Subject: Reducer for our rental robot arms

We rent out robot arms by the week. They come back dusty, splashed and sometimes knocked. For the next arm we need a sealed, greased reducer with a hollow input shaft, 3,000 a year. We add the motor, brake and encoder.

With the housing held, 101 input turns must give one output turn in the same sense. Torque is 67 N m rated, 157 N m at repeated peaks and 284 N m momentarily, when an arm hits something. Our motor gives 1.2 N m continuously for the rated load. It runs at 3,500 rpm, briefly 5,600. The next link hangs on the reducer alone, with 3,900 N of side load and a tilting moment of 258 N m. Backlash must stay under 30 seconds of arc.

A fixed cable tube, 26 mm outside, runs through the middle and must touch nothing. The unit may be 65 mm long over everything and weigh 2.5 kg.

These neighbours exist already:
- Housing link: 115 mm bore, which nothing may overhang; twelve M4 bolts on a 102 mm circle.
- Output link: 60 mm centring bore, 7 mm deep; sixteen M4 bolts on a 77 mm circle.
- Pulley: 38 mm bore; six M3 screws on a 33.5 mm circle, on a shaft end standing 6 mm out of the housing.

Our M4 bolts are class 12.9, tightened to 4.5 N m.

We swap joints in the field and keep spares on a shelf, so an unbolted unit must stay in one piece and hold its grease in any position. Worn shaft seals must be replaceable without opening the gear.

We understand that you are a precision drive works with grinding, sheet cutting, gear cutting, milling, heat treatment, presswork and turning, and that you buy in castings, mouldings, forgings, sintered parts, springs, bearings, seals and plating.

# The design

## What the joint must carry

Three loads size the unit: 284 N m through the gear, 3,900 N with 258 N m on the output, and 5,600 rpm at the input. The bolt circles fix the radial room. The housing bolts on 102 mm leave about 97 mm inside them, and the output threads on 77 mm need metal out to about 84 mm. Gear, output bearing and seal share what is left.

## Getting 101 to 1 around a cable tube

| Choice | Option | Sized at the limits | Result |
|---|---|---|---|
| Gear | Planetary | Sun at least 38 mm over the hollow shaft, ring gear at most 96 mm: 1 + 96/38 = 3.5 a stage. Three stages give 44 | Four stages in 65 mm, each adding backlash; rejected |
| | Cycloidal | 101 pins on a 90 mm circle stand 2.8 mm apart, and output pins add play | Rejected |
| | Strain wave | 202 teeth against 200: 202/2 = 101 | One stage; chosen |
| Flexspline | Cup, hub turned inward | Twelve M4 on about 50 mm hold 253 N m by friction | Below 284; rejected |
| | Hat, brim turned outward | The same bolts on 102 mm hold 516 N m | Chosen |
| Output bearing | Bought thin ball bearing | 85 x 110 x 13 mm covers the 102 mm bolt circle | Rejected |
| | Crossed rollers in our own rings | One row on 85 mm, between the bolt circles | Chosen |

## Bending the flexspline without breaking it

With module 0.3, a difference of two teeth needs about 0.3 x 2/2 = 0.30 mm of lift. The cam gives 0.32 mm. A 45 x 60 x 9 mm flexible bearing carries this oval into the flexspline.

Barrel and diaphragm are 0.3 mm thick, and the rim under the teeth is 0.6 mm. Bending the rim costs 3 x 0.32/30.3² x 0.3 x 210,000 = 66 MPa, before the stress rise at the tooth roots. Momentary torque shears the barrel at 284,000/(2π x 30.15² x 0.3) = 166 MPa, against a shear yield of about 600 MPa at 40 HRC; its buckling is still to be worked out. The knee is the worst place. I estimate 220 MPa there and a fatigue factor of 1.7, both still to be tested.

The bent barrel is a cone. Lift grows with distance from the diaphragm, from 0.27 mm at the rear of the teeth to 0.39 mm at the open end. The flanks are therefore hobbed on an opposite slope, 0.04 mm up at the rear and 0.08 mm down at the open end.

At the cam's long axis the teeth mesh 0.38 mm deep. At the short axis the tips pass with 0.26 mm between them. The circular spline's tips are relieved by 0.07 mm a flank, because torque winds the mesh up and entering tips could collide.

## A cam with no floating coupling

A floating coupling would have to fit between the 29 mm bore and the 45 mm bearing, in under 8 mm of wall. The cam is one piece with the shaft instead, so centring must come from the parts. Cam and journals are ground in one holding. Spigots are ground true to their teeth or track and matched to their bores with 0.006 mm of play.

Two 61808 C3 bearings carry the shaft, one in each cover. The mesh pushes the shaft along its axis with an estimated 130 N at peak torque, either way. Both bearings stand against shoulders, and a selected shim sets 0.1 mm of end play.

## One row of rollers for the whole arm

Forty rollers, 5.5 x 5.3 mm, lie alternately crossed in V tracks. The tilting moment puts 8 x 258,000/(40 x 85 x 0.707) = 860 N on the worst roller, and the side load adds 4 x 3,900/(40 x 0.707) = 550 N. Over 4.1 mm of contact, 1.41 kN gives about 2,150 MPa, against a usual static limit of 4,000 MPa for hardened bearing steel.

A split ring would put a joint in a track. Both rings stay whole, and the rollers enter through an 8 mm hole in the inner ring. That hole opens inside the sealed space, so its plug needs no seal.

## Torque through the bolts

An M4 at 4.5 N m clamps with about 4.5/(0.2 x 0.004) = 5.6 kN. At a friction of 0.15 the sixteen output bolts hold 520 N m and the twelve housing bolts 516 N m. With the side load acting in the same instant, the output joint needs 11.3 of its 13.5 kN and the housing joint 9.5 of 10.1 kN. That last 6% rests on assumed friction and clamping. Both must be measured before release, and dowel pins or friction shims added if they fall short. Oily faces at 0.1 would slip in that combined case, so the mounting faces and the joint faces inside the unit must be wiped dry.

Four M3 screws at each end only keep the unit together on the shelf.

## Keeping grease in

At 5,600 rpm the shaft seals see π x 0.038 x 5,600/60 = 11 m/s, so they are FKM. The output seal runs at about 0.2 m/s and is NBR with a dust lip. Four O-rings close the faces of the brim and of the circular spline.

The unit contains no cables or hoses. The customer's tube passes with 1.5 mm of air a side. The bore cannot grow much: 0.75 mm of metal stands between it and the M3 threads.

## Materials and processes at 3,000 a year

| Piece | Material | Process, and what it asks of the shape |
|---|---|---|
| Rear and front covers | C45 | Forged, then turned; 5° draft on hub and lip, unworked faces set back |
| Flexspline | 42CrMo4, 40 HRC | Forged, turned, hobbed, hardened, ground inside, peened; bored while its wall is thick |
| Outer and inner rings | 100Cr6 | Turned, track hardened and ground; wheel relief in each V |
| Loading plug | 100Cr6 | Turned, milled, hardened; ground in its own ring |
| Circular spline | 42CrMo4 | Turned from tempered tube; teeth broached right through |
| Hollow shaft | 42CrMo4 | Turned from tube, induction hardened, ground; undercuts at the shoulders |
| Roller spacer | PA6 | Injection moulded; parted through its web |
| Stop ring, shim | Spring steel | Laser-cut flat, tumbled |

Bearings, rollers, taper pin, seals, O-rings and screws are bought.

## Building it and opening it again

1. Load rollers and spacers, then pin the plug and press in the large seal.
2. Seat shim, O-ring and flexspline in the rear cover. Pass the flexspline through the inner ring, whose 64 mm bore clears the 62.55 mm tooth tips.
3. Build the bearings onto the shaft and ease it in from the front. The flexspline is now oval.
4. Grease the teeth, slide the circular spline over the flexspline and fit the front cover.
5. Press in the shaft seals from outside, over a tapered sleeve.

Shaft seals can be changed with the gear closed. The large seal comes out once the front cover and circular spline are off.

## Against the brief

| Target | Verdict |
|---|---|
| 101 to 1, same sense | Met: 202/2 |
| 67 N m from 1.2 N m | To be tested; needs 67/(101 x 1.2) = 55% efficiency |
| 157 N m repeated | To be tested; knee fatigue |
| 284 N m momentary | To be tested at the knee and at tooth entry; barrel buckling to be worked out; joints hold 516 N m by calculation, without side load |
| 3,500 and 5,600 rpm | To be tested for heat and seal wear |
| 3,900 N and 258 N m | Bearing met by static calculation, 2,150 of 4,000 MPa; housing joint open at 284 N m, even with dry joint faces |
| Backlash under 30 seconds | 13 seconds by design (0.002 mm at the teeth); to be measured on each unit |
| 26 mm tube | Met: 29 mm bore |
| 65 mm long, 115 mm bore | Met: 55.5 mm and 115 mm |
| 2.5 kg | Met: 2.1 kg |
| Link and pulley interfaces | Met: 12 holes on 102 mm, 16 on 77 mm; 60 mm pilot, 6 mm high; 38 mm shaft end, 6 mm out, six M3 on 33.5 mm |
| Stays together unbolted | Met: eight screws |
| Holds grease, keeps dirt out | To be tested |
| Splashes | Open: the outside is bare steel; plating that suits the fits must be specified |
| Shaft seals replaceable | Met: both from outside |

These weak spots remain:
- At 284 N m the entering tooth tips clear each other by an estimated 0.016 mm. The tolerances must be summed against this, and the tip relief deepened if they use it up.
- Hardening makes the flexspline grow, so the first lot must be measured over pins.
- The low backlash comes from matching parts by size class, so gear parts are replaced as a set.
- The shaft seals have no dust lip. For dusty arms, a lipped type or an outside shield has yet to be chosen.
- The gear can be driven backwards, so the arm's brake must hold the load.

design.py (build123d, millimetres) builds the pieces and their assembly, and ends with product, the parts list, where each made piece names the folder of its shop programs. Its other words: bodies: what moves as one, the first standing still; joins: how the copies of a body hold; joints: a tree, each at 0 in the pose drawn; flexible: thin and springy; couples: gears, screws, belts and cables; order: each copy with the way it comes from, and how far; show: about six seconds of the product at work; stands: false if it is held, hung or bolted down; mounted: what a wall, door or bench holds; bends: pressed aside as the other moves; part_of: the larger machine; yearly: how many are made in a year; spec: the ratings, loads, sizes and flows of such a product; aside: pushed off its place meanwhile; tolerances: datums, sizes and fits that matter, by piece.

FILE: design.py
"""Sealed hollow-shaft strain wave reducer for a robot joint: frame size 25.

An oval cam on the hollow shaft bends the flexspline into the circular spline at two places. With the housing held,
the front flange turns once for 101 turns of the shaft, in the same sense; with the flange held, the housing turns back once for 100.
Four screws at each end keep the unit together; the torque passes by friction under the robot's bolts (M4, 12.9, at 4.5 N m).
Every ring is built about Z with its rear seating face on z = 0, and +Z points to the front of the unit.
"""
import math

from build123d import *


# Edges and fits
EDGE = 0.5  # chamfer of outside edges
WIDE_EDGE = 0.8  # at the front of the shaft and of the outer ring
LEAD_IN = 0.3  # chamfer of seats and spigots
HOLE_EDGE = 0.2  # chamfer of holes
SEAL_LEAD_L = 1.5  # of the shallow cones that lead a seal's lip onto its track
# Each spigot is ground true to its teeth or track, and matched to its bore. The cam then stands within 0.01 of the circular
# spline's axis, which the play of the support bearings (C3: 0.008 once pressed on and warm) and of their seats lets it take up.
PILOT_PLAY = 0.006  # taken off the spigot
PILOT_BAND = 0.022  # IT6, on bore and spigot
SEAT_POSITION = 0.022  # of each cover's bearing seat, about its pilot's axis
JOURNAL_PRESS, CAM_PRESS = 0.01, 0.02  # interference on the diameter
JOURNAL_LIMITS = (0.002, 0.013)  # ISO 286 k5
DRILL_POINT = 140

# Bolts of the robot's links, and the screws that keep the unit together until it is mounted
BOLT_HOLE = 4.5  # ISO 273 clearance for M4
HOUSING_PCD, HOUSING_BOLTS = 102, 12
OUTPUT_PCD, OUTPUT_BOLTS = 77, 16
INPUT_PCD, INPUT_BOLTS = 33.5, 6  # for a pulley or rotor
M3, M4 = (3, 0.5), (4, 0.7)  # ISO 261 diameter and pitch
THREAD_DEPTH, TAP_DRILL_DEPTH = 6, 8
SCREWS = 4
SCREW_HOLE = 3.4  # ISO 273 clearance for M3
FRONT_SINK_D, FRONT_SINK = 6, 3.2  # for an ISO 4762 M3 head
FRONT_SCREW_L = 16
REAR_SCREW_L, REAR_SINK_D, REAR_SINK = 10, 6.5, 2  # ISO 7380 M3
HOUSING_BOLT_START = 180 / HOUSING_BOLTS  # each screw stands midway between two bolts
FRONT_SCREW_START = 45  # from the loading plug
OUTPUT_BOLT_START = FRONT_SCREW_START + 180 / OUTPUT_BOLTS

# Bought parts
BEARING_D, BEARING_OD, BEARING_W = 40, 52, 7  # ISO 15 size 61808
BEARING_BALL, BEARING_BALLS = 3, 28
WAVE_D, WAVE_OD, WAVE_W, WAVE_INNER_W = 45, 60, 9, 6  # flexible ball bearing
WAVE_BALL, WAVE_BALLS = 5.5, 23
BEARING_PITCH, WAVE_PITCH = (BEARING_D + BEARING_OD) / 2, (WAVE_D + WAVE_OD) / 2
SHAFT_SEAL_OD, MAIN_SEAL_OD = 45, 94  # slim lip seals in H8 bores; as sold they are 0.2 larger, and their lips tighter
SEAL_SINK = 0.3
SEAL_W = 5
SEAT_FILLET = 0.5  # under the main seal
SEAL_SEAT = SEAL_W + SEAL_SINK
BOSS_ORING, SPLINE_ORING = (90, 1.5), (68, 1)  # ISO 3601 bore and cord
BOSS_GROOVE, SPLINE_GROOVE = (2, 1.2), (1.5, 0.8)  # width and depth, for a squeeze of a fifth
PIN_D, PIN_L, PIN_TAPER = 3, 12, 1 / 50  # ISO 2339 taper pin, by its small end

# Rear cover
RIM_D, RIM_W = 115, 10.5
REAR_PLATE = 4
HUB_D, HUB_H, HUB_FILLET, HUB_DRAFT = 56, 15, 3, 5  # its outside stays as forged
TROUGH_D, TROUGH = 87, 0.5  # sunk below the flexspline's seat and left as forged
HUB_FOOT_D = HUB_D + 2 * (HUB_H - REAR_PLATE + TROUGH) * math.tan(math.radians(HUB_DRAFT))
SEAL_STOP_D, SEAL_STOP_W = 41, 0.9  # the lip in each cover that its seal is pressed against
RING_RELIEF_D, RING_RELIEF = 48.5, 0.3  # keeps each cover off its bearing's inner ring
SHIM_SEAT = 8  # from the outer face

# Flexspline: a thin hat with a thick brim, the boss
BOSS_BORE, BOSS_W = 88, 3
FLEX_L, FLEX_WALL = 33.5, 0.3  # barrel, knee and diaphragm have one thickness
KNEE_R, BOSS_FILLET = 1.5, 1
FLEX_TEETH_W, FLEX_TAPER = 9.5, 6  # the teeth lie over the wave bearing

# Teeth: involutes with a large profile shift; the circular spline's are stubbed, so that the tips pass at the cam's short axis
MODULE, PRESSURE_ANGLE, SHIFT = 0.3, 20, 3.25  # over the wave bearing's balls, like all sizes of the teeth
FLEX_TEETH = 200
SPLINE_TEETH = FLEX_TEETH + 2
LIFT = 0.32  # of the cam at its long axis
FLEX_TIP_D, FLEX_ROOT_D = MODULE * (FLEX_TEETH + 2 * SHIFT + 2), MODULE * (FLEX_TEETH + 2 * SHIFT - 2.5)
MESH_DEPTH, TIP_CLEARANCE = 0.38, 0.08
TIP_RELIEF, TIP_RELIEF_H = 0.07, 0.1  # off each flank of the circular spline's tips: it leads the teeth in when torque winds the mesh up
SPLINE_TIP_D = FLEX_TIP_D + 2 * (LIFT - MESH_DEPTH)
SPLINE_ROOT_D = FLEX_TIP_D + 2 * (LIFT + TIP_CLEARANCE)
MID_MESH_D = FLEX_TIP_D - MESH_DEPTH
BACKLASH = 0.002  # 13 seconds of arc; cam, flexspline and circular spline are matched to it by size class
# The bent barrel is a cone: it lifts the teeth 0.05 less at their rear end than over the balls, and 0.07 more at the open end.
# They slope the other way, with 0.01 of crown, and so bear along their whole length.
TOOTH_RISE, TOOTH_FALL = 0.04, 0.08  # of the flanks, at the rear end and at the open end; the tips fall by as much at both

# Crossed roller bearing
OUTER_D, OUTER_W = 110, 19
OUTER_BORE = 86
INNER_D, INNER_W, INNER_BORE = 84, 20, 64
INNER_GAP, INNER_KNEE = 1, 1.5  # room for the diaphragm and its knee
SPIGOT_D, SPIGOT_H, SPIGOT_SEAT = 67, 3, 5
TRACK_D, TRACK_Z = 85, 6.5  # the rollers' circle, from the outer ring's rear face
ROLLER_D, ROLLER_L, ROLLERS = 5.5, 5.3, 40  # their size class is chosen for a light preload
TRACK_HALF = ROLLER_D / math.sqrt(2)  # half the diagonal of the square track
RELIEF_W, RELIEF_DEPTH = 1, 0.3  # for the grinding wheel, beyond the corner of each V
INNER_TRACK_Z = TRACK_Z - INNER_GAP
SPACER_D, SPACER_WEB, SPACER_T, SADDLE_R = 4.6, 1.1, 2, 2.9  # webs are sorted to leave 2 of play in the whole row
RING_LEAD = 0.5  # a side, for the main seal
PLUG_D, PLUG_PLAY = 8, 0.004  # ground to suit its hole
PLUG_HEAD_D, PLUG_HEAD_H = 11, 1
KEYWAY_W, KEY_PLAY = 10, 0.1  # in the inner ring's bore: it stops the plug's head and clocks it by its flats
PLUG_FROM, PLUG_TO = INNER_BORE / 2, INNER_D / 2
PLUG_SEAT = PLUG_FROM + PLUG_HEAD_H
PIN_R, PIN_SINK, PIN_HOLE_DEPTH = 35.8, 0.2, 13
PUNCH_HOLE_D, PUNCH_HOLE_R = 1.5, 36.2  # to drive the pin out; clear of the O-ring, and shut by the pin

# Circular spline and front cover
SPLINE_D, SPLINE_W = 85, 10
FLANGE_D, FLANGE_W = 90, 8.5
SKIRT = 3  # of the flange, over the circular spline
PILOT_D, PILOT_H = 60, 6
PILOT_FILLET = 0.4  # at the foot of the boss
POCKET_D, POCKET_DEPTH = 66, 1  # grease room before the teeth, left as forged
LIP_D, LIP_H, LIP_FILLET = 55, 1.5, 1.5  # carries the bearing's seat on toward the wave bearing; its outside stays as forged
LIP_FOOT_D = LIP_D + 2 * (LIP_H + POCKET_DEPTH) * math.tan(math.radians(HUB_DRAFT))
COVER_H = FLANGE_W + PILOT_H
COVER_STOP = COVER_H - SEAL_SEAT - SEAL_STOP_W
COVER_SHOULDER = COVER_STOP - RING_RELIEF

# Hollow shaft
SHAFT_D, BORE = 38, 29
SHAFT_OUT = 6  # at the rear
FRONT_LAND = 23  # of the bore, which is H7 at both ends
BORE_RELIEF_D, REAR_LAND = 29.5, 10
SHAFT_BODY_D = 43
COLLAR_D, COLLAR_W, COLLAR_GAP = 53, 1.2, 1.8  # keeps the wave bearing's cage in
CAM_STOP_D, COLLAR_FILLET = 47, 0.8
SHAFT_LEAD = 0.4  # a side, for the rear seal; the tapped holes leave room for no more
JOURNAL_D = BEARING_D + JOURNAL_PRESS
CAM_LONG, CAM_SHORT = ((WAVE_D + CAM_PRESS) / 2 + side * LIFT for side in (1, -1))  # its half axes
UNDERCUT = 0.2  # for the grinding wheel, at the shoulder of the cam and of each journal and seal track
CAM_NECK_D = 2 * (CAM_SHORT - UNDERCUT)
INPUT_HOLE_EDGE = 0.1

# The mesh thrusts the cam rearward when it drives and forward when it brakes, with 130 N at peak torque; two flat rings take this
STOP_RING_D, STOP_RING_OD, STOP_RING_T = 40.3, 46.8, 1  # between the wave bearing and the front bearing
SHIM_D, SHIM_OD, SHIM_T = 48.3, 51.7, 0.5  # behind the rear bearing
END_PLAY = 0.1  # of the shaft, set by choosing the shim's thickness

# Places along the axis, from the rear cover's outer face
Z_FLEX = REAR_PLATE
Z_OUTER = Z_FLEX + BOSS_W
Z_INNER = Z_OUTER + INNER_GAP
Z_TRACK = Z_OUTER + TRACK_Z
Z_SPLINE = Z_INNER + INNER_W
Z_COVER = Z_SPLINE + SPLINE_W - SKIRT
Z_FLANGE = Z_COVER + FLANGE_W
Z_FRONT = Z_FLANGE + PILOT_H
Z_REAR_STOP = SEAL_SEAT + SEAL_STOP_W
Z_REAR_BEARING = SHIM_SEAT + SHIM_T + END_PLAY
Z_FRONT_BEARING = Z_COVER + COVER_SHOULDER - BEARING_W
Z_CAM = Z_FRONT_BEARING - STOP_RING_T - WAVE_INNER_W
Z_WAVE = Z_CAM + WAVE_INNER_W / 2

# Places along the flexspline, from its boss's rear face
TEETH_FROM, BALL_PLANE = FLEX_L - FLEX_TEETH_W, Z_WAVE - Z_FLEX
TAPER_FROM = TEETH_FROM - FLEX_TAPER

# Places along the shaft, from its rear end
SHAFT_L = SHAFT_OUT + Z_FRONT
REAR_JOURNAL = SHAFT_OUT + Z_REAR_BEARING
FRONT_JOURNAL = SHAFT_OUT + Z_FRONT_BEARING
CAM = SHAFT_OUT + Z_CAM
COLLAR = CAM - COLLAR_GAP - COLLAR_W
REAR_SHOULDER, FRONT_TRACK = REAR_JOURNAL + BEARING_W, FRONT_JOURNAL + BEARING_W
REAR_UNDERCUTS = [(SHAFT_D, REAR_JOURNAL - RELIEF_W), (JOURNAL_D, REAR_SHOULDER - RELIEF_W)]
FRONT_UNDERCUTS = [(SHAFT_D, FRONT_TRACK), (JOURNAL_D, FRONT_JOURNAL)]

AXIS_HEIGHT = RIM_D / 2
HOUSING_TURN = 45 - 1.3
OUTPUT_TURN = -FRONT_SCREW_START
CAM_TURN = (SPLINE_TEETH * OUTPUT_TURN - FLEX_TEETH * HOUSING_TURN) / 2 % 180  # where a tooth faces a gap

FROM_FLOOR = (Align.CENTER, Align.CENTER, Align.MIN)
FLIP = Rot(180, 0, 0)  # faces the rear


def section(*corners):
    """Half the section of a turned piece, through corners given as (diameter, z)."""
    with BuildSketch(Plane.XZ) as half:
        Polygon(*[(d / 2, z) for d, z in corners], align=None)
    return half.sketch


def rims(builder, *places):
    """The round edges at (diameter, z)."""
    return [edge for edge in builder.edges().filter_by(GeomType.CIRCLE)
            if any(abs(2 * edge.radius - d) + abs(edge.arc_center.Z - z) < 1e-4 for d, z in places)]


def point_of(d):
    """Height of a drill's point."""
    return d / 2 / math.tan(math.radians(DRILL_POINT / 2))


def tapped_hole(thread, edge=HOLE_EDGE):
    """A blind tapped hole that runs down from z = 0."""
    d, pitch = thread
    core = d - pitch
    with BuildPart() as hole:
        revolve(section((0, 0), (d + 2 * edge, 0), (d, -edge), (d, -THREAD_DEPTH), (core, -THREAD_DEPTH),
                        (core, -TAP_DRILL_DEPTH), (0, -TAP_DRILL_DEPTH - point_of(core))), Axis.Z)
    return hole.part


def face_groove(oring, groove, z):
    """The section of an O-ring's groove that reaches forward from z."""
    middle, (width, depth) = sum(oring), groove
    return section((middle - width, z), (middle + width, z), (middle + width, z + depth), (middle - width, z + depth))


def track(z, side):
    """The section of one V track with its relief: side 1 in the outer ring, -1 in the inner ring."""
    with BuildSketch(Plane.XZ) as vee:
        with Locations((TRACK_D / 2, z)):
            Rectangle(ROLLER_D, ROLLER_D, rotation=45)
            Rectangle(TRACK_HALF + RELIEF_DEPTH, RELIEF_W, align=(Align.MIN if side > 0 else Align.MAX, Align.CENTER))
    return vee.sketch


def flex_tooth(d):
    """Thickness of a flexspline tooth at diameter d."""
    pressure = math.radians(PRESSURE_ANGLE)
    slope = math.acos(MODULE * FLEX_TEETH * math.cos(pressure) / d)
    return d * ((math.pi / 2 + 2 * SHIFT * math.tan(pressure)) / FLEX_TEETH
                + math.tan(pressure) - pressure - math.tan(slope) + slope)


def gap_corners(levels, turn):
    """The corners of the room between two flanks that lie about the angle turn; levels are (diameter, width), from the inside out."""
    flank = [(d / 2, width / d) for d, width in levels]
    both = [(r, -half) for r, half in flank] + flank[::-1]
    return [(r * math.cos(turn + a), r * math.sin(turn + a)) for r, a in both]


def spline_outline():
    """The circular spline's opening: each gap takes a flexspline tooth as the cam lifts it over the balls, and flares at its mouth."""
    flank = [(SPLINE_TIP_D, TIP_RELIEF), (SPLINE_TIP_D + 2 * TIP_RELIEF_H, 0), (MID_MESH_D + 2 * LIFT, 0), (SPLINE_ROOT_D, 0)]
    levels = [(d, flex_tooth(d - 2 * LIFT) + BACKLASH + 2 * relief) for d, relief in flank]
    return [corner for k in range(SPLINE_TEETH) for corner in gap_corners(levels, math.tau * k / SPLINE_TEETH)]


def tooth_slope(z):
    """How far the flexspline's flanks stand at z above their place over the balls."""
    return (z - BALL_PLANE) * (TOOTH_RISE / (TEETH_FROM - BALL_PLANE) if z < BALL_PLANE else -TOOTH_FALL / (FLEX_L - BALL_PLANE))


def flex_gap():
    """One gap between the flexspline's teeth, about the X axis; it runs out in the taper."""
    levels = [(d, math.pi * d / FLEX_TEETH - flex_tooth(d)) for d in (FLEX_ROOT_D, MID_MESH_D, FLEX_TIP_D + 2 * TIP_CLEARANCE)]
    with BuildPart() as gap:
        with BuildSketch(Plane.XY.offset(BALL_PLANE)) as over_balls:
            Polygon(*gap_corners(levels, 0)[::-1], align=None)
        for end in (TAPER_FROM, FLEX_L + 1):
            way = Vector(tooth_slope(end), 0, end - BALL_PLANE)
            extrude(over_balls.sketch, amount=way.length, dir=way.normalized())
    return gap.part


def pin_size(z):
    """Diameter of the taper pin and its hole, at z from the inner ring's rear face."""
    return PIN_D + (PIN_SINK + PIN_L - z) * PIN_TAPER


def pin_hole():
    """The tapered hole through inner ring and plug, about its own axis and from the ring's rear face."""
    with BuildPart() as hole:
        revolve(section((0, 0), (pin_size(0) + 2 * HOLE_EDGE, 0), (pin_size(HOLE_EDGE), HOLE_EDGE), (PIN_D, PIN_SINK + PIN_L),
                        (PIN_D, PIN_HOLE_DEPTH), (0, PIN_HOLE_DEPTH + point_of(PIN_D))), Axis.Z)
    return hole.part


def make_rear_cover():
    floor = REAR_PLATE - TROUGH
    with BuildPart() as cover:
        revolve(section((SHAFT_SEAL_OD, 0), (RIM_D, 0), (RIM_D, RIM_W), (OUTER_D, RIM_W), (OUTER_D, REAR_PLATE),
                        (TROUGH_D, REAR_PLATE), (TROUGH_D - 2 * TROUGH, floor), (HUB_FOOT_D, floor), (HUB_D, HUB_H),
                        (BEARING_OD, HUB_H), (BEARING_OD, SHIM_SEAT), (RING_RELIEF_D, SHIM_SEAT), (RING_RELIEF_D, Z_REAR_STOP),
                        (SEAL_STOP_D, Z_REAR_STOP), (SEAL_STOP_D, SEAL_SEAT), (SHAFT_SEAL_OD, SEAL_SEAT)), Axis.Z)
        fillet(rims(cover, (HUB_FOOT_D, floor)), HUB_FILLET)
        chamfer(rims(cover, (RIM_D, 0), (RIM_D, RIM_W)), EDGE)
        chamfer(rims(cover, (SHAFT_SEAL_OD, 0), (OUTER_D, RIM_W), (BEARING_OD, HUB_H)), LEAD_IN)
        revolve(face_groove(BOSS_ORING, BOSS_GROOVE, REAR_PLATE - BOSS_GROOVE[1]), Axis.Z, mode=Mode.SUBTRACT)
        with Locations(FLIP):
            with PolarLocations(HOUSING_PCD / 2, HOUSING_BOLTS, HOUSING_BOLT_START):
                CounterSinkHole(BOLT_HOLE / 2, BOLT_HOLE / 2 + HOLE_EDGE, counter_sink_angle=90)
            with PolarLocations(HOUSING_PCD / 2, SCREWS):
                CounterBoreHole(SCREW_HOLE / 2, REAR_SINK_D / 2, REAR_SINK)
    return cover.part


def make_flexspline():
    """Round, as it is made. In the unit the wave bearing springs its toothed rim out by LIFT at two places,
    into full mesh, and in by as much between them, clear of the circular spline."""
    barrel, web, end_d = WAVE_OD + 2 * FLEX_WALL, BOSS_W - FLEX_WALL, FLEX_TIP_D - 2 * TOOTH_FALL
    with BuildPart() as flexspline:
        revolve(section((BOSS_BORE, 0), (OUTER_D - PILOT_PLAY, 0), (OUTER_D - PILOT_PLAY, BOSS_W), (barrel, BOSS_W),
                        (barrel, TAPER_FROM), (FLEX_TIP_D - 2 * TOOTH_RISE, TEETH_FROM), (FLEX_TIP_D, BALL_PLANE), (end_d, FLEX_L),
                        (WAVE_OD, FLEX_L), (WAVE_OD, web), (BOSS_BORE, web)), Axis.Z)
        fillet(rims(flexspline, (barrel, BOSS_W)), KNEE_R)
        fillet(rims(flexspline, (WAVE_OD, web)), KNEE_R + FLEX_WALL)
        fillet(rims(flexspline, (BOSS_BORE, web)), BOSS_FILLET)
        chamfer(rims(flexspline, (OUTER_D - PILOT_PLAY, 0), (BOSS_BORE, 0), (end_d, FLEX_L), (WAVE_OD, FLEX_L)), LEAD_IN)
        with PolarLocations(0, FLEX_TEETH, 180 / FLEX_TEETH):
            add(flex_gap(), mode=Mode.SUBTRACT)
        with PolarLocations(HOUSING_PCD / 2, HOUSING_BOLTS, HOUSING_BOLT_START):
            Hole(BOLT_HOLE / 2)
        with PolarLocations(HOUSING_PCD / 2, SCREWS):
            Hole(SCREW_HOLE / 2)
    return flexspline.part


def make_outer_ring():
    outside, seal_floor = OUTER_D - PILOT_PLAY, OUTER_W - SEAL_SEAT
    with BuildPart() as ring:
        revolve(section((OUTER_BORE, 0), (outside, 0), (outside, OUTER_W), (MAIN_SEAL_OD, OUTER_W),
                        (MAIN_SEAL_OD, seal_floor), (OUTER_BORE, seal_floor)), Axis.Z)
        chamfer(rims(ring, (outside, 0)), EDGE)
        chamfer(rims(ring, (outside, OUTER_W)), WIDE_EDGE)
        chamfer(rims(ring, (MAIN_SEAL_OD, OUTER_W), (OUTER_BORE, 0)), LEAD_IN)
        fillet(rims(ring, (MAIN_SEAL_OD, seal_floor)), SEAT_FILLET)
        revolve(track(TRACK_Z, 1), Axis.Z, mode=Mode.SUBTRACT)
        revolve(face_groove(BOSS_ORING, BOSS_GROOVE, 0), Axis.Z, mode=Mode.SUBTRACT)
        with Locations((0, 0, OUTER_W)):
            with PolarLocations(HOUSING_PCD / 2, HOUSING_BOLTS, HOUSING_BOLT_START):
                CounterSinkHole(BOLT_HOLE / 2, BOLT_HOLE / 2 + LEAD_IN, counter_sink_angle=90)
        with Locations(FLIP):
            with PolarLocations(HOUSING_PCD / 2, SCREWS):
                add(tapped_hole(M3), mode=Mode.SUBTRACT)
    return ring.part


def make_inner_ring():
    seat_floor, step = INNER_W - SPIGOT_SEAT, (SPIGOT_D - INNER_BORE) / 2
    with BuildPart() as ring:
        revolve(section((INNER_BORE, 0), (INNER_D, 0), (INNER_D, INNER_W - SEAL_LEAD_L), (INNER_D - 2 * RING_LEAD, INNER_W),
                        (SPIGOT_D, INNER_W), (SPIGOT_D, seat_floor), (INNER_BORE, seat_floor - step)), Axis.Z)
        chamfer(rims(ring, (INNER_BORE, 0)), INNER_KNEE)
        chamfer(rims(ring, (INNER_D, 0)), EDGE)
        chamfer(rims(ring, (SPIGOT_D, INNER_W)), LEAD_IN)
        revolve(track(INNER_TRACK_Z, -1), Axis.Z, mode=Mode.SUBTRACT)
        Box(PLUG_SEAT, KEYWAY_W, INNER_W, align=(Align.MIN, Align.CENTER, Align.MIN), mode=Mode.SUBTRACT)
        with Locations(Location((PLUG_SEAT, 0, INNER_TRACK_Z), (0, -90, 0))):  # the loading hole
            CounterSinkHole(PLUG_D / 2, PLUG_D / 2 + LEAD_IN, PLUG_TO - PLUG_FROM, counter_sink_angle=90)
        with Locations((PIN_R, 0, 0)):
            add(pin_hole(), mode=Mode.SUBTRACT)
        with Locations((PUNCH_HOLE_R, 0, INNER_W)):
            Hole(PUNCH_HOLE_D / 2, INNER_W - PIN_HOLE_DEPTH)
        with Locations((0, 0, INNER_W)):
            with PolarLocations(OUTPUT_PCD / 2, OUTPUT_BOLTS, OUTPUT_BOLT_START):
                add(tapped_hole(M4), mode=Mode.SUBTRACT)
            with PolarLocations(OUTPUT_PCD / 2, SCREWS, FRONT_SCREW_START):
                add(tapped_hole(M3), mode=Mode.SUBTRACT)
    return ring.part


def make_loading_plug():
    """Lies along X as it does in the inner ring. It is as hard as the track, and is pinned in and ground with the ring, so that its V is flush."""
    with BuildPart() as plug:
        with BuildSketch(Plane.YZ.offset(PLUG_FROM)):
            Circle(PLUG_HEAD_D / 2)
            Rectangle(KEYWAY_W - KEY_PLAY, PLUG_HEAD_D, mode=Mode.INTERSECT)
        extrude(amount=PLUG_HEAD_H)
        with BuildSketch(Plane.YZ.offset(PLUG_SEAT)):
            Circle((PLUG_D - PLUG_PLAY) / 2)
        extrude(amount=PLUG_TO - PLUG_SEAT)
        chamfer(plug.faces().sort_by(Axis.X)[-1].edges(), LEAD_IN)
        revolve(track(0, -1), Axis.Z, mode=Mode.SUBTRACT)
        with Locations((PIN_R, 0, -INNER_TRACK_Z)):
            add(pin_hole(), mode=Mode.SUBTRACT)
    return plug.part


def make_roller_spacer():
    """A button with a saddle in each face, crossed like the rollers that it parts."""
    with BuildPart() as spacer:
        Cylinder(SPACER_D / 2, SPACER_T)
        with Locations((0, 0, SPACER_WEB / 2 + SADDLE_R)):
            Cylinder(SADDLE_R, 2 * SPACER_D, rotation=(0, 90, 0), mode=Mode.SUBTRACT)
        with Locations((0, 0, -SPACER_WEB / 2 - SADDLE_R)):
            Cylinder(SADDLE_R, 2 * SPACER_D, rotation=(90, 0, 0), mode=Mode.SUBTRACT)
    return spacer.part


def make_circular_spline():
    outside, spigot = SPLINE_D - PILOT_PLAY, SPIGOT_D - PILOT_PLAY
    with BuildPart() as spline:
        revolve(section((SPLINE_TIP_D, -SPIGOT_H), (spigot, -SPIGOT_H), (spigot, 0), (outside, 0),
                        (outside, SPLINE_W), (SPLINE_TIP_D, SPLINE_W)), Axis.Z)
        chamfer(rims(spline, (outside, 0), (outside, SPLINE_W), (SPLINE_TIP_D, -SPIGOT_H), (SPLINE_TIP_D, SPLINE_W)), EDGE)
        chamfer(rims(spline, (spigot, -SPIGOT_H)), LEAD_IN)
        for z in (0, SPLINE_W - SPLINE_GROOVE[1]):
            revolve(face_groove(SPLINE_ORING, SPLINE_GROOVE, z), Axis.Z, mode=Mode.SUBTRACT)
        with PolarLocations(OUTPUT_PCD / 2, OUTPUT_BOLTS, OUTPUT_BOLT_START):
            Hole(BOLT_HOLE / 2)
        with PolarLocations(OUTPUT_PCD / 2, SCREWS, FRONT_SCREW_START):
            Hole(SCREW_HOLE / 2)
        with BuildSketch(Plane.XY.offset(-SPIGOT_H)):
            Polygon(*spline_outline(), align=None)
        extrude(amount=SPIGOT_H + SPLINE_W, mode=Mode.SUBTRACT)
    return spline.part


def make_front_cover():
    pocket, lip, seal_floor = SKIRT + POCKET_DEPTH, SKIRT - LIP_H, COVER_H - SEAL_SEAT
    with BuildPart() as cover:
        revolve(section((SPLINE_D, 0), (FLANGE_D, 0), (FLANGE_D, FLANGE_W), (PILOT_D, FLANGE_W), (PILOT_D, COVER_H),
                        (SHAFT_SEAL_OD, COVER_H), (SHAFT_SEAL_OD, seal_floor), (SEAL_STOP_D, seal_floor), (SEAL_STOP_D, COVER_STOP),
                        (RING_RELIEF_D, COVER_STOP), (RING_RELIEF_D, COVER_SHOULDER), (BEARING_OD, COVER_SHOULDER),
                        (BEARING_OD, lip), (LIP_D, lip), (LIP_FOOT_D, pocket), (POCKET_D - 2 * POCKET_DEPTH, pocket),
                        (POCKET_D, SKIRT), (SPLINE_D, SKIRT)), Axis.Z)
        fillet(rims(cover, (LIP_FOOT_D, pocket)), LIP_FILLET)
        fillet(rims(cover, (PILOT_D, FLANGE_W)), PILOT_FILLET)
        chamfer(rims(cover, (FLANGE_D, 0), (FLANGE_D, FLANGE_W), (PILOT_D, COVER_H)), EDGE)
        chamfer(rims(cover, (SPLINE_D, 0), (SHAFT_SEAL_OD, COVER_H), (BEARING_OD, lip)), LEAD_IN)
        with Locations((0, 0, FLANGE_W)):
            with PolarLocations(OUTPUT_PCD / 2, OUTPUT_BOLTS, OUTPUT_BOLT_START):
                CounterSinkHole(BOLT_HOLE / 2, BOLT_HOLE / 2 + HOLE_EDGE, counter_sink_angle=90)
            with PolarLocations(OUTPUT_PCD / 2, SCREWS, FRONT_SCREW_START):
                CounterBoreHole(SCREW_HOLE / 2, FRONT_SINK_D / 2, FRONT_SINK)
                CounterSinkHole(SCREW_HOLE / 2, FRONT_SINK_D / 2 + HOLE_EDGE, counter_sink_angle=90)
    return cover.part


def make_hollow_shaft():
    """Seal tracks, journals and cam are induction hardened to 56 HRC and ground true to each other."""
    cam_from, cam_end, collar_end, ramp = CAM + RELIEF_W, CAM + WAVE_INNER_W, COLLAR + COLLAR_W, BORE_RELIEF_D - BORE
    with BuildPart() as shaft:
        revolve(section((BORE, 0), (SHAFT_D - 2 * SHAFT_LEAD, 0), (SHAFT_D, SEAL_LEAD_L), (SHAFT_D, REAR_JOURNAL),
                        (JOURNAL_D, REAR_JOURNAL), (JOURNAL_D, REAR_SHOULDER), (SHAFT_BODY_D, REAR_SHOULDER), (SHAFT_BODY_D, COLLAR),
                        (COLLAR_D, COLLAR), (COLLAR_D, collar_end), (CAM_STOP_D, collar_end), (CAM_STOP_D, CAM),
                        (CAM_NECK_D, CAM), (CAM_NECK_D, cam_from), (JOURNAL_D, cam_from),
                        (JOURNAL_D, FRONT_TRACK), (SHAFT_D, FRONT_TRACK), (SHAFT_D, SHAFT_L),
                        (BORE, SHAFT_L), (BORE, SHAFT_L - FRONT_LAND), (BORE_RELIEF_D, SHAFT_L - FRONT_LAND - ramp),
                        (BORE_RELIEF_D, REAR_LAND + ramp), (BORE, REAR_LAND)), Axis.Z)
        fillet(rims(shaft, (SHAFT_BODY_D, COLLAR), (CAM_STOP_D, collar_end)), COLLAR_FILLET)
        chamfer(rims(shaft, (SHAFT_D, SHAFT_L), (BORE, SHAFT_L)), WIDE_EDGE)
        chamfer(rims(shaft, (BORE, 0), (JOURNAL_D, REAR_JOURNAL), (JOURNAL_D, FRONT_TRACK)), LEAD_IN)
        with BuildSketch(Plane.XZ):
            with Locations(*[(d / 2 - UNDERCUT, z) for d, z in REAR_UNDERCUTS + FRONT_UNDERCUTS]):
                Rectangle(UNDERCUT, RELIEF_W, align=Align.MIN)
        revolve(axis=Axis.Z, mode=Mode.SUBTRACT)
        with BuildSketch(Plane.XY.offset(cam_from)):  # the cam
            Ellipse(CAM_LONG, CAM_SHORT)
        extrude(amount=cam_end - LEAD_IN - cam_from)
        with BuildSketch(Plane.XY.offset(cam_end - LEAD_IN)):  # its lead-in
            Ellipse(CAM_LONG, CAM_SHORT)
        with BuildSketch(Plane.XY.offset(cam_end)):
            Ellipse(CAM_LONG - LEAD_IN, CAM_SHORT - LEAD_IN)
        loft(ruled=True)
        with BuildSketch(Plane.XY.offset(CAM)):
            Circle(BORE / 2)
        extrude(amount=WAVE_INNER_W, mode=Mode.SUBTRACT)
        with Locations(FLIP):
            with PolarLocations(INPUT_PCD / 2, INPUT_BOLTS):
                add(tapped_hole(M3, INPUT_HOLE_EDGE), mode=Mode.SUBTRACT)
    return shaft.part


def flat_ring(bore, outside, thickness):
    with BuildPart() as ring:
        with BuildSketch():
            Circle(outside / 2)
            Circle(bore / 2, mode=Mode.SUBTRACT)
        extrude(amount=thickness)
    return ring.part


def make_stop_ring():
    return flat_ring(STOP_RING_D, STOP_RING_OD, STOP_RING_T)


def make_shim():
    return flat_ring(SHIM_D, SHIM_OD, SHIM_T)


def race(bore, outside, width, pitch, ball):
    """The section of a ball bearing's ring about z = 0, with its groove."""
    with BuildSketch(Plane.XZ) as ring:
        with Locations(((bore + outside) / 4, 0)):
            Rectangle((outside - bore) / 2, width)
        chamfer(ring.vertices(), LEAD_IN)
        with Locations((pitch / 2, 0)):
            Circle(0.51 * ball, mode=Mode.SUBTRACT)
    return ring.sketch


def make_support_bearing_inner_ring():
    with BuildPart() as ring:
        revolve(race(BEARING_D, BEARING_PITCH - 0.6 * BEARING_BALL, BEARING_W, BEARING_PITCH, BEARING_BALL), Axis.Z)
    return ring.part


def make_support_bearing_outer_ring():
    with BuildPart() as ring:
        revolve(race(BEARING_PITCH + 0.6 * BEARING_BALL, BEARING_OD, BEARING_W, BEARING_PITCH, BEARING_BALL), Axis.Z)
    return ring.part


def make_support_bearing_balls():
    with BuildPart() as balls:
        with BuildSketch(Plane.XZ):  # the cage
            with Locations((BEARING_PITCH / 2, 0.2 * BEARING_BALL)):
                Rectangle(0.35 * BEARING_BALL, 0.8 * BEARING_BALL)
        revolve(axis=Axis.Z)
        with PolarLocations(BEARING_PITCH / 2, BEARING_BALLS):
            Sphere(BEARING_BALL / 2)
    return balls.part


def oval_ring(profile, d):
    """A thin ring as the cam bends it: its section, led round the oval that the diameter d becomes."""
    with BuildPart() as ring:
        with BuildLine() as oval:
            EllipticalCenterArc((0, 0), d / 2 + LIFT, d / 2 - LIFT, arc_size=360)
        sweep(Pos(LIFT, 0, 0) * profile, oval.line, is_frenet=True)
    return ring.part


def make_wave_bearing_inner_ring():
    return oval_ring(race(WAVE_D, WAVE_PITCH - 0.85 * WAVE_BALL, WAVE_INNER_W, WAVE_PITCH, WAVE_BALL), WAVE_D)


def make_wave_bearing_outer_ring():
    return oval_ring(race(WAVE_PITCH + 0.85 * WAVE_BALL, WAVE_OD, WAVE_W, WAVE_PITCH, WAVE_BALL), WAVE_OD)


def make_wave_bearing_balls():
    turns = [math.tau * k / WAVE_BALLS for k in range(WAVE_BALLS)]
    with BuildPart() as balls:
        with BuildSketch(Plane.XZ):  # the crown cage, open to the front
            with Locations((WAVE_PITCH / 2, -WAVE_W / 2)):
                Rectangle(0.4 * WAVE_BALL, 0.6 * WAVE_W, align=(Align.CENTER, Align.MIN))
        revolve(axis=Axis.Z)
        with Locations(*[Location(((WAVE_PITCH / 2 + LIFT) * math.cos(a), (WAVE_PITCH / 2 - LIFT) * math.sin(a)), math.degrees(a)) for a in turns]):
            Sphere(WAVE_BALL / 2)
    return balls.part


def make_roller():
    with BuildPart() as roller:
        Cylinder(ROLLER_D / 2, ROLLER_L)
        chamfer(roller.edges().filter_by(GeomType.CIRCLE), LEAD_IN)
    return roller.part


def make_plug_pin():
    """Its large end lies on z = 0."""
    with BuildPart() as pin:
        Cone(pin_size(PIN_SINK) / 2, PIN_D / 2, PIN_L, align=FROM_FLOOR)
        chamfer(pin.edges().filter_by(GeomType.CIRCLE), HOLE_EDGE)
    return pin.part


def lip_seal(shaft, bore, dust_lip):
    """A rubber-covered seal as it sits; its air side lies on z = 0, with a moulded bead round its edge."""
    case = [(1.6, 0), (1.3, -0.15), (0.7, -0.15), (0, 0.3), (0, SEAL_W - 0.6), (1, SEAL_W), (1.8, SEAL_W), (1.8, 1.2)]  # in from the bore
    lips = [(2.8, 1.2), (2.4, 2.2), (2.8, 2.8), (2.8, 4.6), (1.8, 4.6), (0, 3.6), (1.4, 1.5)]  # out from the shaft
    lips += [(0, 0.5), (0, 0.2), (0.6, 0)] if dust_lip else [(0.6, 0.5), (0.6, 0)]
    with BuildPart() as seal:
        revolve(section(*[(bore - d, z) for d, z in case], *[(shaft + d, z) for d, z in lips]), Axis.Z)
        with Locations((0, 0, 3.4)):
            Torus(shaft / 2 + 1.6, 0.45)  # the garter spring
    return seal.part


def make_shaft_seal():
    return lip_seal(SHAFT_D, SHAFT_SEAL_OD, dust_lip=False)


def make_main_seal():
    return lip_seal(INNER_D, MAIN_SEAL_OD, dust_lip=True)


def o_ring(bore, cord):
    """At its free size, and so a little into the faces that squeeze it."""
    with BuildPart() as ring:
        Torus((bore + cord) / 2, cord / 2)
    return ring.part


def make_boss_o_ring():
    return o_ring(*BOSS_ORING)


def make_spline_o_ring():
    return o_ring(*SPLINE_ORING)


def make_front_screw():
    """ISO 4762 M3."""
    d, head_d, head_h, key, socket = M3[0], 5.5, 3, 2.5, 1.65
    with BuildPart() as screw:
        revolve(section((0, -FRONT_SCREW_L), (d, -FRONT_SCREW_L), (d, 0), (head_d, 0), (head_d, head_h), (0, head_h)), Axis.Z)
        chamfer(rims(screw, (d, -FRONT_SCREW_L)), LEAD_IN)
        fillet(rims(screw, (head_d, head_h)), EDGE)
        with BuildSketch(Plane.XY.offset(head_h)):
            RegularPolygon(key / 2, 6, major_radius=False)
        extrude(amount=-socket, mode=Mode.SUBTRACT)
        with Locations((0, 0, head_h)):  # the socket's mouth
            CounterSinkHole(key / 4, key / 2 + LEAD_IN, socket, counter_sink_angle=120)
    return screw.part


def make_rear_screw():
    """ISO 7380 M3."""
    d, head_d, head_h, key, socket = M3[0], 5.7, 1.65, 2, 1.05
    with BuildPart() as screw:
        with BuildSketch(Plane.XZ):
            with BuildLine():
                Polyline((key * 0.6, head_h), (0, head_h), (0, -REAR_SCREW_L), (d / 2, -REAR_SCREW_L), (d / 2, 0), (head_d / 2, 0), (head_d / 2, 0.25))
                RadiusArc((head_d / 2, 0.25), (key * 0.6, head_h), -d)
            make_face()
        revolve(axis=Axis.Z)
        chamfer(rims(screw, (d, -REAR_SCREW_L)), LEAD_IN)
        with BuildSketch(Plane.XY.offset(head_h)):
            RegularPolygon(key / 2, 6, major_radius=False)
        extrude(amount=-socket, mode=Mode.SUBTRACT)
    return screw.part


UNIT = Location((0, 0, AXIS_HEIGHT), (90, 0, 0))
HOUSING, OUTPUT, INPUT = (UNIT * Rot(0, 0, turn) for turn in (HOUSING_TURN, OUTPUT_TURN, CAM_TURN))
ROLLER_STEP = 360 / ROLLERS


def on_track(step):
    """A place on the rollers' circle, counted from the loading hole."""
    return OUTPUT * Rot(0, 0, step * ROLLER_STEP) * Pos(TRACK_D / 2, 0, Z_TRACK)


def between_rollers(k):
    """A spacer's place: on the shortest line between the axes of two crossed rollers, which leans by half a step."""
    lean = ROLLER_STEP / 2
    inward = TRACK_D / 2 * (1 - math.cos(math.radians(lean)) ** 3)
    return on_track(k + 0.5) * Pos(-inward, 0, 0) * Rot(lean * (-1) ** k, 0, 0) * Rot(0, 90 * k - 45, 0) * Rot(90, 0, 0)

if __name__ == "__main__":
    roller, spacer = make_roller(), make_roller_spacer()
    front_screw, rear_screw = make_front_screw(), make_rear_screw()
    shaft_seal, boss_o_ring, spline_o_ring = make_shaft_seal(), make_boss_o_ring(), make_spline_o_ring()
    inner, outer, balls = make_support_bearing_inner_ring(), make_support_bearing_outer_ring(), make_support_bearing_balls()
    rear_bearing, front_bearing = (Pos(0, 0, z + BEARING_W / 2) for z in (Z_REAR_BEARING, Z_FRONT_BEARING))
    wave_bearing = INPUT * Pos(0, 0, Z_WAVE)
    boss_cord, spline_cord = BOSS_GROOVE[1] / 2, SPLINE_GROOVE[1] / 2
    assembly = Compound(children=[
        HOUSING * make_rear_cover(),  # Rear cover-1
        HOUSING * Pos(0, 0, Z_FLEX) * make_flexspline(),  # Flexspline-1
        HOUSING * Pos(0, 0, Z_OUTER) * make_outer_ring(),  # Outer ring-1
        OUTPUT * Pos(0, 0, Z_INNER) * make_inner_ring(),  # Inner ring-1
        OUTPUT * Pos(0, 0, Z_TRACK) * make_loading_plug(),  # Loading plug-1
        OUTPUT * Pos(PIN_R, 0, Z_INNER + PIN_SINK) * make_plug_pin(),  # Plug pin-1
        *[on_track(k) * Rot(0, 45 + 90 * k, 0) * roller for k in range(ROLLERS)],  # Roller
        *[between_rollers(k) * spacer for k in range(ROLLERS)],  # Roller spacer
        OUTPUT * Pos(0, 0, Z_SPLINE) * make_circular_spline(),  # Circular spline-1
        OUTPUT * Pos(0, 0, Z_COVER) * make_front_cover(),  # Front cover-1
        INPUT * Pos(0, 0, -SHAFT_OUT) * make_hollow_shaft(),  # Hollow shaft-1
        wave_bearing * make_wave_bearing_inner_ring(),  # Wave bearing inner ring-1
        wave_bearing * make_wave_bearing_balls(),  # Wave bearing balls-1
        wave_bearing * make_wave_bearing_outer_ring(),  # Wave bearing outer ring-1
        *[INPUT * place * inner for place in (rear_bearing, front_bearing)],  # Support bearing inner ring
        *[INPUT * place * balls for place in (rear_bearing, front_bearing)],  # Support bearing balls
        *[UNIT * place * outer for place in (rear_bearing, front_bearing)],  # Support bearing outer ring
        INPUT * Pos(0, 0, Z_FRONT_BEARING - STOP_RING_T) * make_stop_ring(),  # Stop ring-1
        HOUSING * Pos(0, 0, SHIM_SEAT) * make_shim(),  # Shim-1
        HOUSING * Pos(0, 0, SEAL_SINK) * shaft_seal,  # Shaft seal-1
        OUTPUT * Pos(0, 0, Z_FRONT - SEAL_SINK) * FLIP * shaft_seal,  # Shaft seal-2
        HOUSING * Pos(0, 0, Z_OUTER + OUTER_W - SEAL_SINK) * FLIP * make_main_seal(),  # Main seal-1
        *[HOUSING * Pos(0, 0, z) * boss_o_ring for z in (Z_FLEX - boss_cord, Z_OUTER + boss_cord)],  # Boss O-ring
        *[OUTPUT * Pos(0, 0, z) * spline_o_ring for z in (Z_SPLINE + spline_cord, Z_SPLINE + SPLINE_W - spline_cord)],  # Spline O-ring
        *[HOUSING * place * Pos(0, 0, REAR_SINK) * FLIP * rear_screw for place in PolarLocations(HOUSING_PCD / 2, SCREWS)],  # Rear screw
        *[OUTPUT * place * Pos(0, 0, Z_FLANGE - FRONT_SINK) * front_screw for place in PolarLocations(OUTPUT_PCD / 2, SCREWS, FRONT_SCREW_START)],  # Front screw
    ])


def copies(piece, count):
    return [f"{piece}-{k + 1}" for k in range(count)]


def support_bearing(n):
    return [f"Support bearing {part}-{n}" for part in ("inner ring", "balls", "outer ring")]


CENTRE, FRONT, REAR = [0, 0, AXIS_HEIGHT], [0, -1, 0], [0, 1, 0]
WAVE_BEARING = [f"Wave bearing {part}-1" for part in ("inner ring", "balls", "outer ring")]
INWARD = (OUTPUT * Pos(-1, 0, 0)).position - OUTPUT.position  # through the loading hole, toward the axis
ONWARD = (OUTPUT * Pos(0, 1, 0)).position - OUTPUT.position  # along the track there
LAST_GAP = 0.8  # that the spacers give way on each side of the last roller
LOADING_WAY = [list(INWARD * 20), [0, -INNER_W, 0]]


def loaded(step):
    """A roller (whole steps) or a spacer goes in by the loading hole and is pushed along the track to its place."""
    name = f"Roller-{int(step) + 1}" if step == int(step) else f"Roller spacer-{int(step) + 1}"
    back = -step * ROLLER_STEP if step <= ROLLERS / 2 else 360 - step * ROLLER_STEP
    return {"put": [name], "path": LOADING_WAY, "turn": {"at": CENTRE, "axis": FRONT, "angle": back}}


def fit(d, z, size, **more):
    """The band of the round face of diameter d at z."""
    return {"at": [0, 0, z], "d": d, "size": size, **more}


MATCHED = [PILOT_PLAY - PILOT_BAND, PILOT_PLAY]  # bore and spigot alike, so that their size classes pair off and the outer ring stays in h7
K5 = [limit - JOURNAL_PRESS for limit in JOURNAL_LIMITS]
SUPPORT_BEARING = {"bought": f"deep groove ball bearing 61808 C3, {BEARING_D} x {BEARING_OD} x {BEARING_W}", "material": "bearing steel", "finish": "ground steel"}
FLEXIBLE_BEARING = {"bought": f"flexible ball bearing {WAVE_D} x {WAVE_OD} x {WAVE_W}", "material": "bearing steel", "finish": "ground steel"}
RUBBER = {"material": "rubber NBR", "finish": "black rubber"}
RATIO = SPLINE_TEETH / (SPLINE_TEETH - FLEX_TEETH)
RATED_TORQUE, PEAK_TORQUE, MOMENTARY_TORQUE = 67, 157, 284  # N m
INPUT_TORQUE = 1.2  # N m, from the robot's motor; the input may run at 3500 rpm, and at 5600 briefly
RADIAL_LOAD, TILTING_MOMENT = 3900, 258  # N and N m on the main bearing

product = {
    "name": "Hollow-shaft strain wave reducer, size 25",
    "yearly": 3000,
    "part_of": "robot arm",
    "stands": False,
    "mounted": ["Rear cover-1"],
    "pieces": {
        "Rear cover": {"folder": "rear_cover", "material": "steel C45", "finish": "bright steel"},
        "Flexspline": {"folder": "flexspline", "material": "alloy steel 42CrMo4", "finish": "bright steel", "flexible": True},
        "Outer ring": {"folder": "outer_ring", "material": "bearing steel 100Cr6", "finish": "ground steel"},
        "Inner ring": {"folder": "inner_ring", "material": "bearing steel 100Cr6", "finish": "ground steel"},
        "Loading plug": {"folder": "loading_plug", "material": "bearing steel 100Cr6", "finish": "ground steel"},
        "Roller spacer": {"folder": "roller_spacer", "material": "PA6", "finish": "white plastic"},
        "Circular spline": {"folder": "circular_spline", "material": "alloy steel 42CrMo4", "finish": "bright steel"},
        "Front cover": {"folder": "front_cover", "material": "steel C45", "finish": "bright steel"},
        "Hollow shaft": {"folder": "hollow_shaft", "material": "alloy steel 42CrMo4", "finish": "bright steel"},
        "Stop ring": {"folder": "stop_ring", "material": "spring steel", "finish": "bright steel"},
        "Shim": {"folder": "shim", "material": "spring steel", "finish": "bright steel"},  # one of a set, 0.3 to 0.7 thick in steps of 0.1
        "Roller": {"bought": f"cylindrical bearing roller {ROLLER_D} x {ROLLER_L}, hardened and ground", "material": "bearing steel", "finish": "ground steel", "grams": 1},
        "Plug pin": {"bought": f"taper pin ISO 2339 A {PIN_D} x {PIN_L}, ground", "material": "steel", "finish": "ground steel", "grams": 0.7},
        "Wave bearing inner ring": {**FLEXIBLE_BEARING, "grams": 10},
        "Wave bearing balls": {**FLEXIBLE_BEARING, "material": "steel balls in a polyamide cage", "grams": 17},
        "Wave bearing outer ring": {**FLEXIBLE_BEARING, "grams": 20},
        "Support bearing inner ring": {**SUPPORT_BEARING, "grams": 13.3},
        "Support bearing balls": {**SUPPORT_BEARING, "material": "steel balls in a polyamide cage", "grams": 3.5},
        "Support bearing outer ring": {**SUPPORT_BEARING, "grams": 15.1},
        "Shaft seal": {"bought": f"rotary shaft seal {SHAFT_D} x {SHAFT_SEAL_OD} x {SEAL_W}, type A, fkm", **RUBBER, "material": "rubber FKM", "grams": 4},  # for 11 m/s at the lip
        "Main seal": {"bought": f"rotary shaft seal {INNER_D} x {MAIN_SEAL_OD} x {SEAL_W}, type AS, nbr", **RUBBER, "grams": 12},
        "Boss O-ring": {"bought": "ORING {}x{}".format(*BOSS_ORING), **RUBBER},
        "Spline O-ring": {"bought": "ORING {}x{}".format(*SPLINE_ORING), **RUBBER},
        # All eight screws go in with thread locker, and 20 g of grease fill teeth and bearings; neither is drawn
        "Rear screw": {"bought": f"ISO7380 M3x{REAR_SCREW_L}", "finish": "blackened steel"},
        "Front screw": {"bought": f"ISO4762 M3x{FRONT_SCREW_L}", "finish": "blackened steel"},
    },
    "tolerances": {
        "Rear cover": {"features": [fit(OUTER_D, Z_OUTER, MATCHED), fit(BEARING_OD, RIM_W, "H7", position=SEAT_POSITION), fit(RIM_D, RIM_W / 2, "h7")]},
        "Flexspline": {"features": [fit(OUTER_D - PILOT_PLAY, BOSS_W / 2, MATCHED), fit(WAVE_OD, BALL_PLANE, "H6")]},
        "Outer ring": {"features": [fit(OUTER_D - PILOT_PLAY, OUTER_W / 2, MATCHED)]},
        "Inner ring": {"features": [fit(SPIGOT_D, INNER_W - SPIGOT_H / 2, MATCHED)]},
        "Circular spline": {"features": [fit(SPLINE_D - PILOT_PLAY, SPLINE_W / 2, MATCHED), fit(SPIGOT_D - PILOT_PLAY, -SPIGOT_H / 2, MATCHED)]},
        "Front cover": {"datums": [[OUTPUT_PCD / 2, 0, SKIRT], [SPLINE_D / 2, 0, SKIRT / 2]],
                        "features": [fit(SPLINE_D, SKIRT / 2, MATCHED), fit(BEARING_OD, SKIRT, "H7", position=SEAT_POSITION),
                                     fit(FLANGE_D, FLANGE_W / 2, "h7"), fit(PILOT_D, FLANGE_W + PILOT_H / 2, "h7")]},
        "Hollow shaft": {"features": [*(fit(JOURNAL_D, z + BEARING_W / 2, K5) for z in (REAR_JOURNAL, FRONT_JOURNAL)),
                                      *(fit(d, z, size) for d, size in ((SHAFT_D, "h7"), (BORE, "H7")) for z in (SHAFT_OUT, SHAFT_L - SEAL_W / 2))]},
    },
    "bodies": {
        "housing": ["Rear cover-1"],
        "output": ["Inner ring-1", "Loading plug-1", "Plug pin-1", "Circular spline-1", "Front cover-1", "Shaft seal-2",
                   "Support bearing outer ring-2", *copies("Spline O-ring", 2), *copies("Front screw", SCREWS)],
        "input": ["Hollow shaft-1", "Stop ring-1", *WAVE_BEARING, *copies("Support bearing inner ring", 2), *copies("Support bearing balls", 2)],
    },
    "joins": [
        ["Plug pin-1", "Inner ring-1", "press"],
        ["Main seal-1", "Outer ring-1", "press"],
        ["Shaft seal-1", "Rear cover-1", "press"],
        ["Shaft seal-2", "Front cover-1", "press"],
        ["Wave bearing inner ring-1", "Hollow shaft-1", "press"],
        ["Support bearing inner ring-1", "Hollow shaft-1", "press"],
        ["Support bearing inner ring-2", "Hollow shaft-1", "press"],
    ],
    # No motor, brake, encoder or cable is sold with the unit; the robot's own cables pass through the bore
    "joints": [
        {"name": "input", "type": "hinge", "on": "housing", "moves": "input", "at": CENTRE, "axis": FRONT},
        {"name": "output", "type": "hinge", "on": "housing", "moves": "output", "at": CENTRE, "axis": FRONT},
    ],
    # The flexspline's teeth drive the circular spline on by two for each turn of the wave that the cam sends round them
    "couples": [{"follows": "output", "drive": "input", "ratio": 1 / RATIO, "between": ["Circular spline-1", "Flexspline-1"]}],
    "bends": [["Flexspline-1", "Wave bearing outer ring-1"]],
    "order": [
        {"put": ["Outer ring-1"]},
        {"put": ["Inner ring-1"], "from": FRONT, "travel": 25},
        *[loaded(half / 2) for half in [*range(ROLLERS, 1, -1), *range(ROLLERS + 1, 2 * ROLLERS), 1]],
        {"put": ["Roller-1"], "path": LOADING_WAY, "aside": {"Roller spacer-1": list(ONWARD * LAST_GAP), f"Roller spacer-{ROLLERS}": list(ONWARD * -LAST_GAP)}},
        {"put": ["Loading plug-1"], "path": LOADING_WAY},
        {"put": ["Plug pin-1"], "from": REAR, "travel": 15},
        {"put": ["Main seal-1"], "from": FRONT, "travel": 10},
        {"put": ["Boss O-ring-2"], "from": REAR, "travel": 5},
        # The rear cover's rim centres the flexspline, and the rear screws hold it, before anything goes into it or over it
        {"group": "rear end", "steps": [
            {"put": ["Rear cover-1"]},
            {"put": ["Shim-1"], "from": FRONT, "travel": 12},
            {"put": ["Boss O-ring-1"], "from": FRONT, "travel": 15},
            {"put": ["Flexspline-1"], "from": FRONT, "travel": 15}]},
        {"put": ["@rear end"], "from": REAR, "travel": 40},
        {"put": copies("Rear screw", SCREWS), "from": REAR, "travel": 15},
        {"group": "wave generator", "steps": [
            {"put": ["Hollow shaft-1"]},
            {"put": WAVE_BEARING, "from": FRONT, "travel": 25},  # sold round, and sprung oval by the cam
            {"put": ["Stop ring-1"], "from": FRONT, "travel": 18},
            {"put": support_bearing(2), "from": FRONT, "travel": 15},
            {"put": support_bearing(1), "from": REAR, "travel": 25}]},
        {"put": ["@wave generator"], "from": FRONT, "travel": 50},
        # The flexspline is oval now, so each of its teeth faces a gap or passes inside the circular spline's tips
        {"group": "spline", "steps": [
            {"put": ["Circular spline-1"]},
            {"put": ["Spline O-ring-1"], "from": REAR, "travel": 6},
            {"put": ["Spline O-ring-2"], "from": FRONT, "travel": 5}]},
        {"put": ["@spline"], "from": FRONT, "travel": 30},
        {"put": ["Front cover-1"], "from": FRONT, "travel": 18},
        {"put": copies("Front screw", SCREWS), "from": FRONT, "travel": 22},
        # The shaft seals go in last, each over a tapered fitting sleeve that pilots in the bore and covers the shaft's edge
        {"put": ["Shaft seal-1"], "from": REAR, "travel": 15},
        {"put": ["Shaft seal-2"], "from": FRONT, "travel": 8},
    ],
    "show": [{"move": {"input": 135 * RATIO}, "seconds": 3}, {"move": {"input": -45 * RATIO}, "seconds": 3.5}],
    "spec": {
        "size": [RIM_D, SHAFT_L, RIM_D],
        "grams": 2100,
        "mates": [["Outer ring-1", f"PCD {HOUSING_PCD}"], ["Front cover-1", f"PCD {OUTPUT_PCD}"], ["Hollow shaft-1", f"PCD {INPUT_PCD}"]],
        "work": [{"drive": "input", "by": "motor", "out": "output", "travel": 360 / RATIO, "newtons": 1000 * RATED_TORQUE, "rated": 1000 * INPUT_TORQUE}],
        "loads": [{"joint": "output", "newton_metres": PEAK_TORQUE}, {"joint": "output", "newton_metres": MOMENTARY_TORQUE},
                  {"on": "Front cover-1", "newtons": RADIAL_LOAD, "way": [0, 0, -1], "at": [0, -Z_TRACK - 1000 * TILTING_MOMENT / RADIAL_LOAD, AXIS_HEIGHT]}],
    },
}
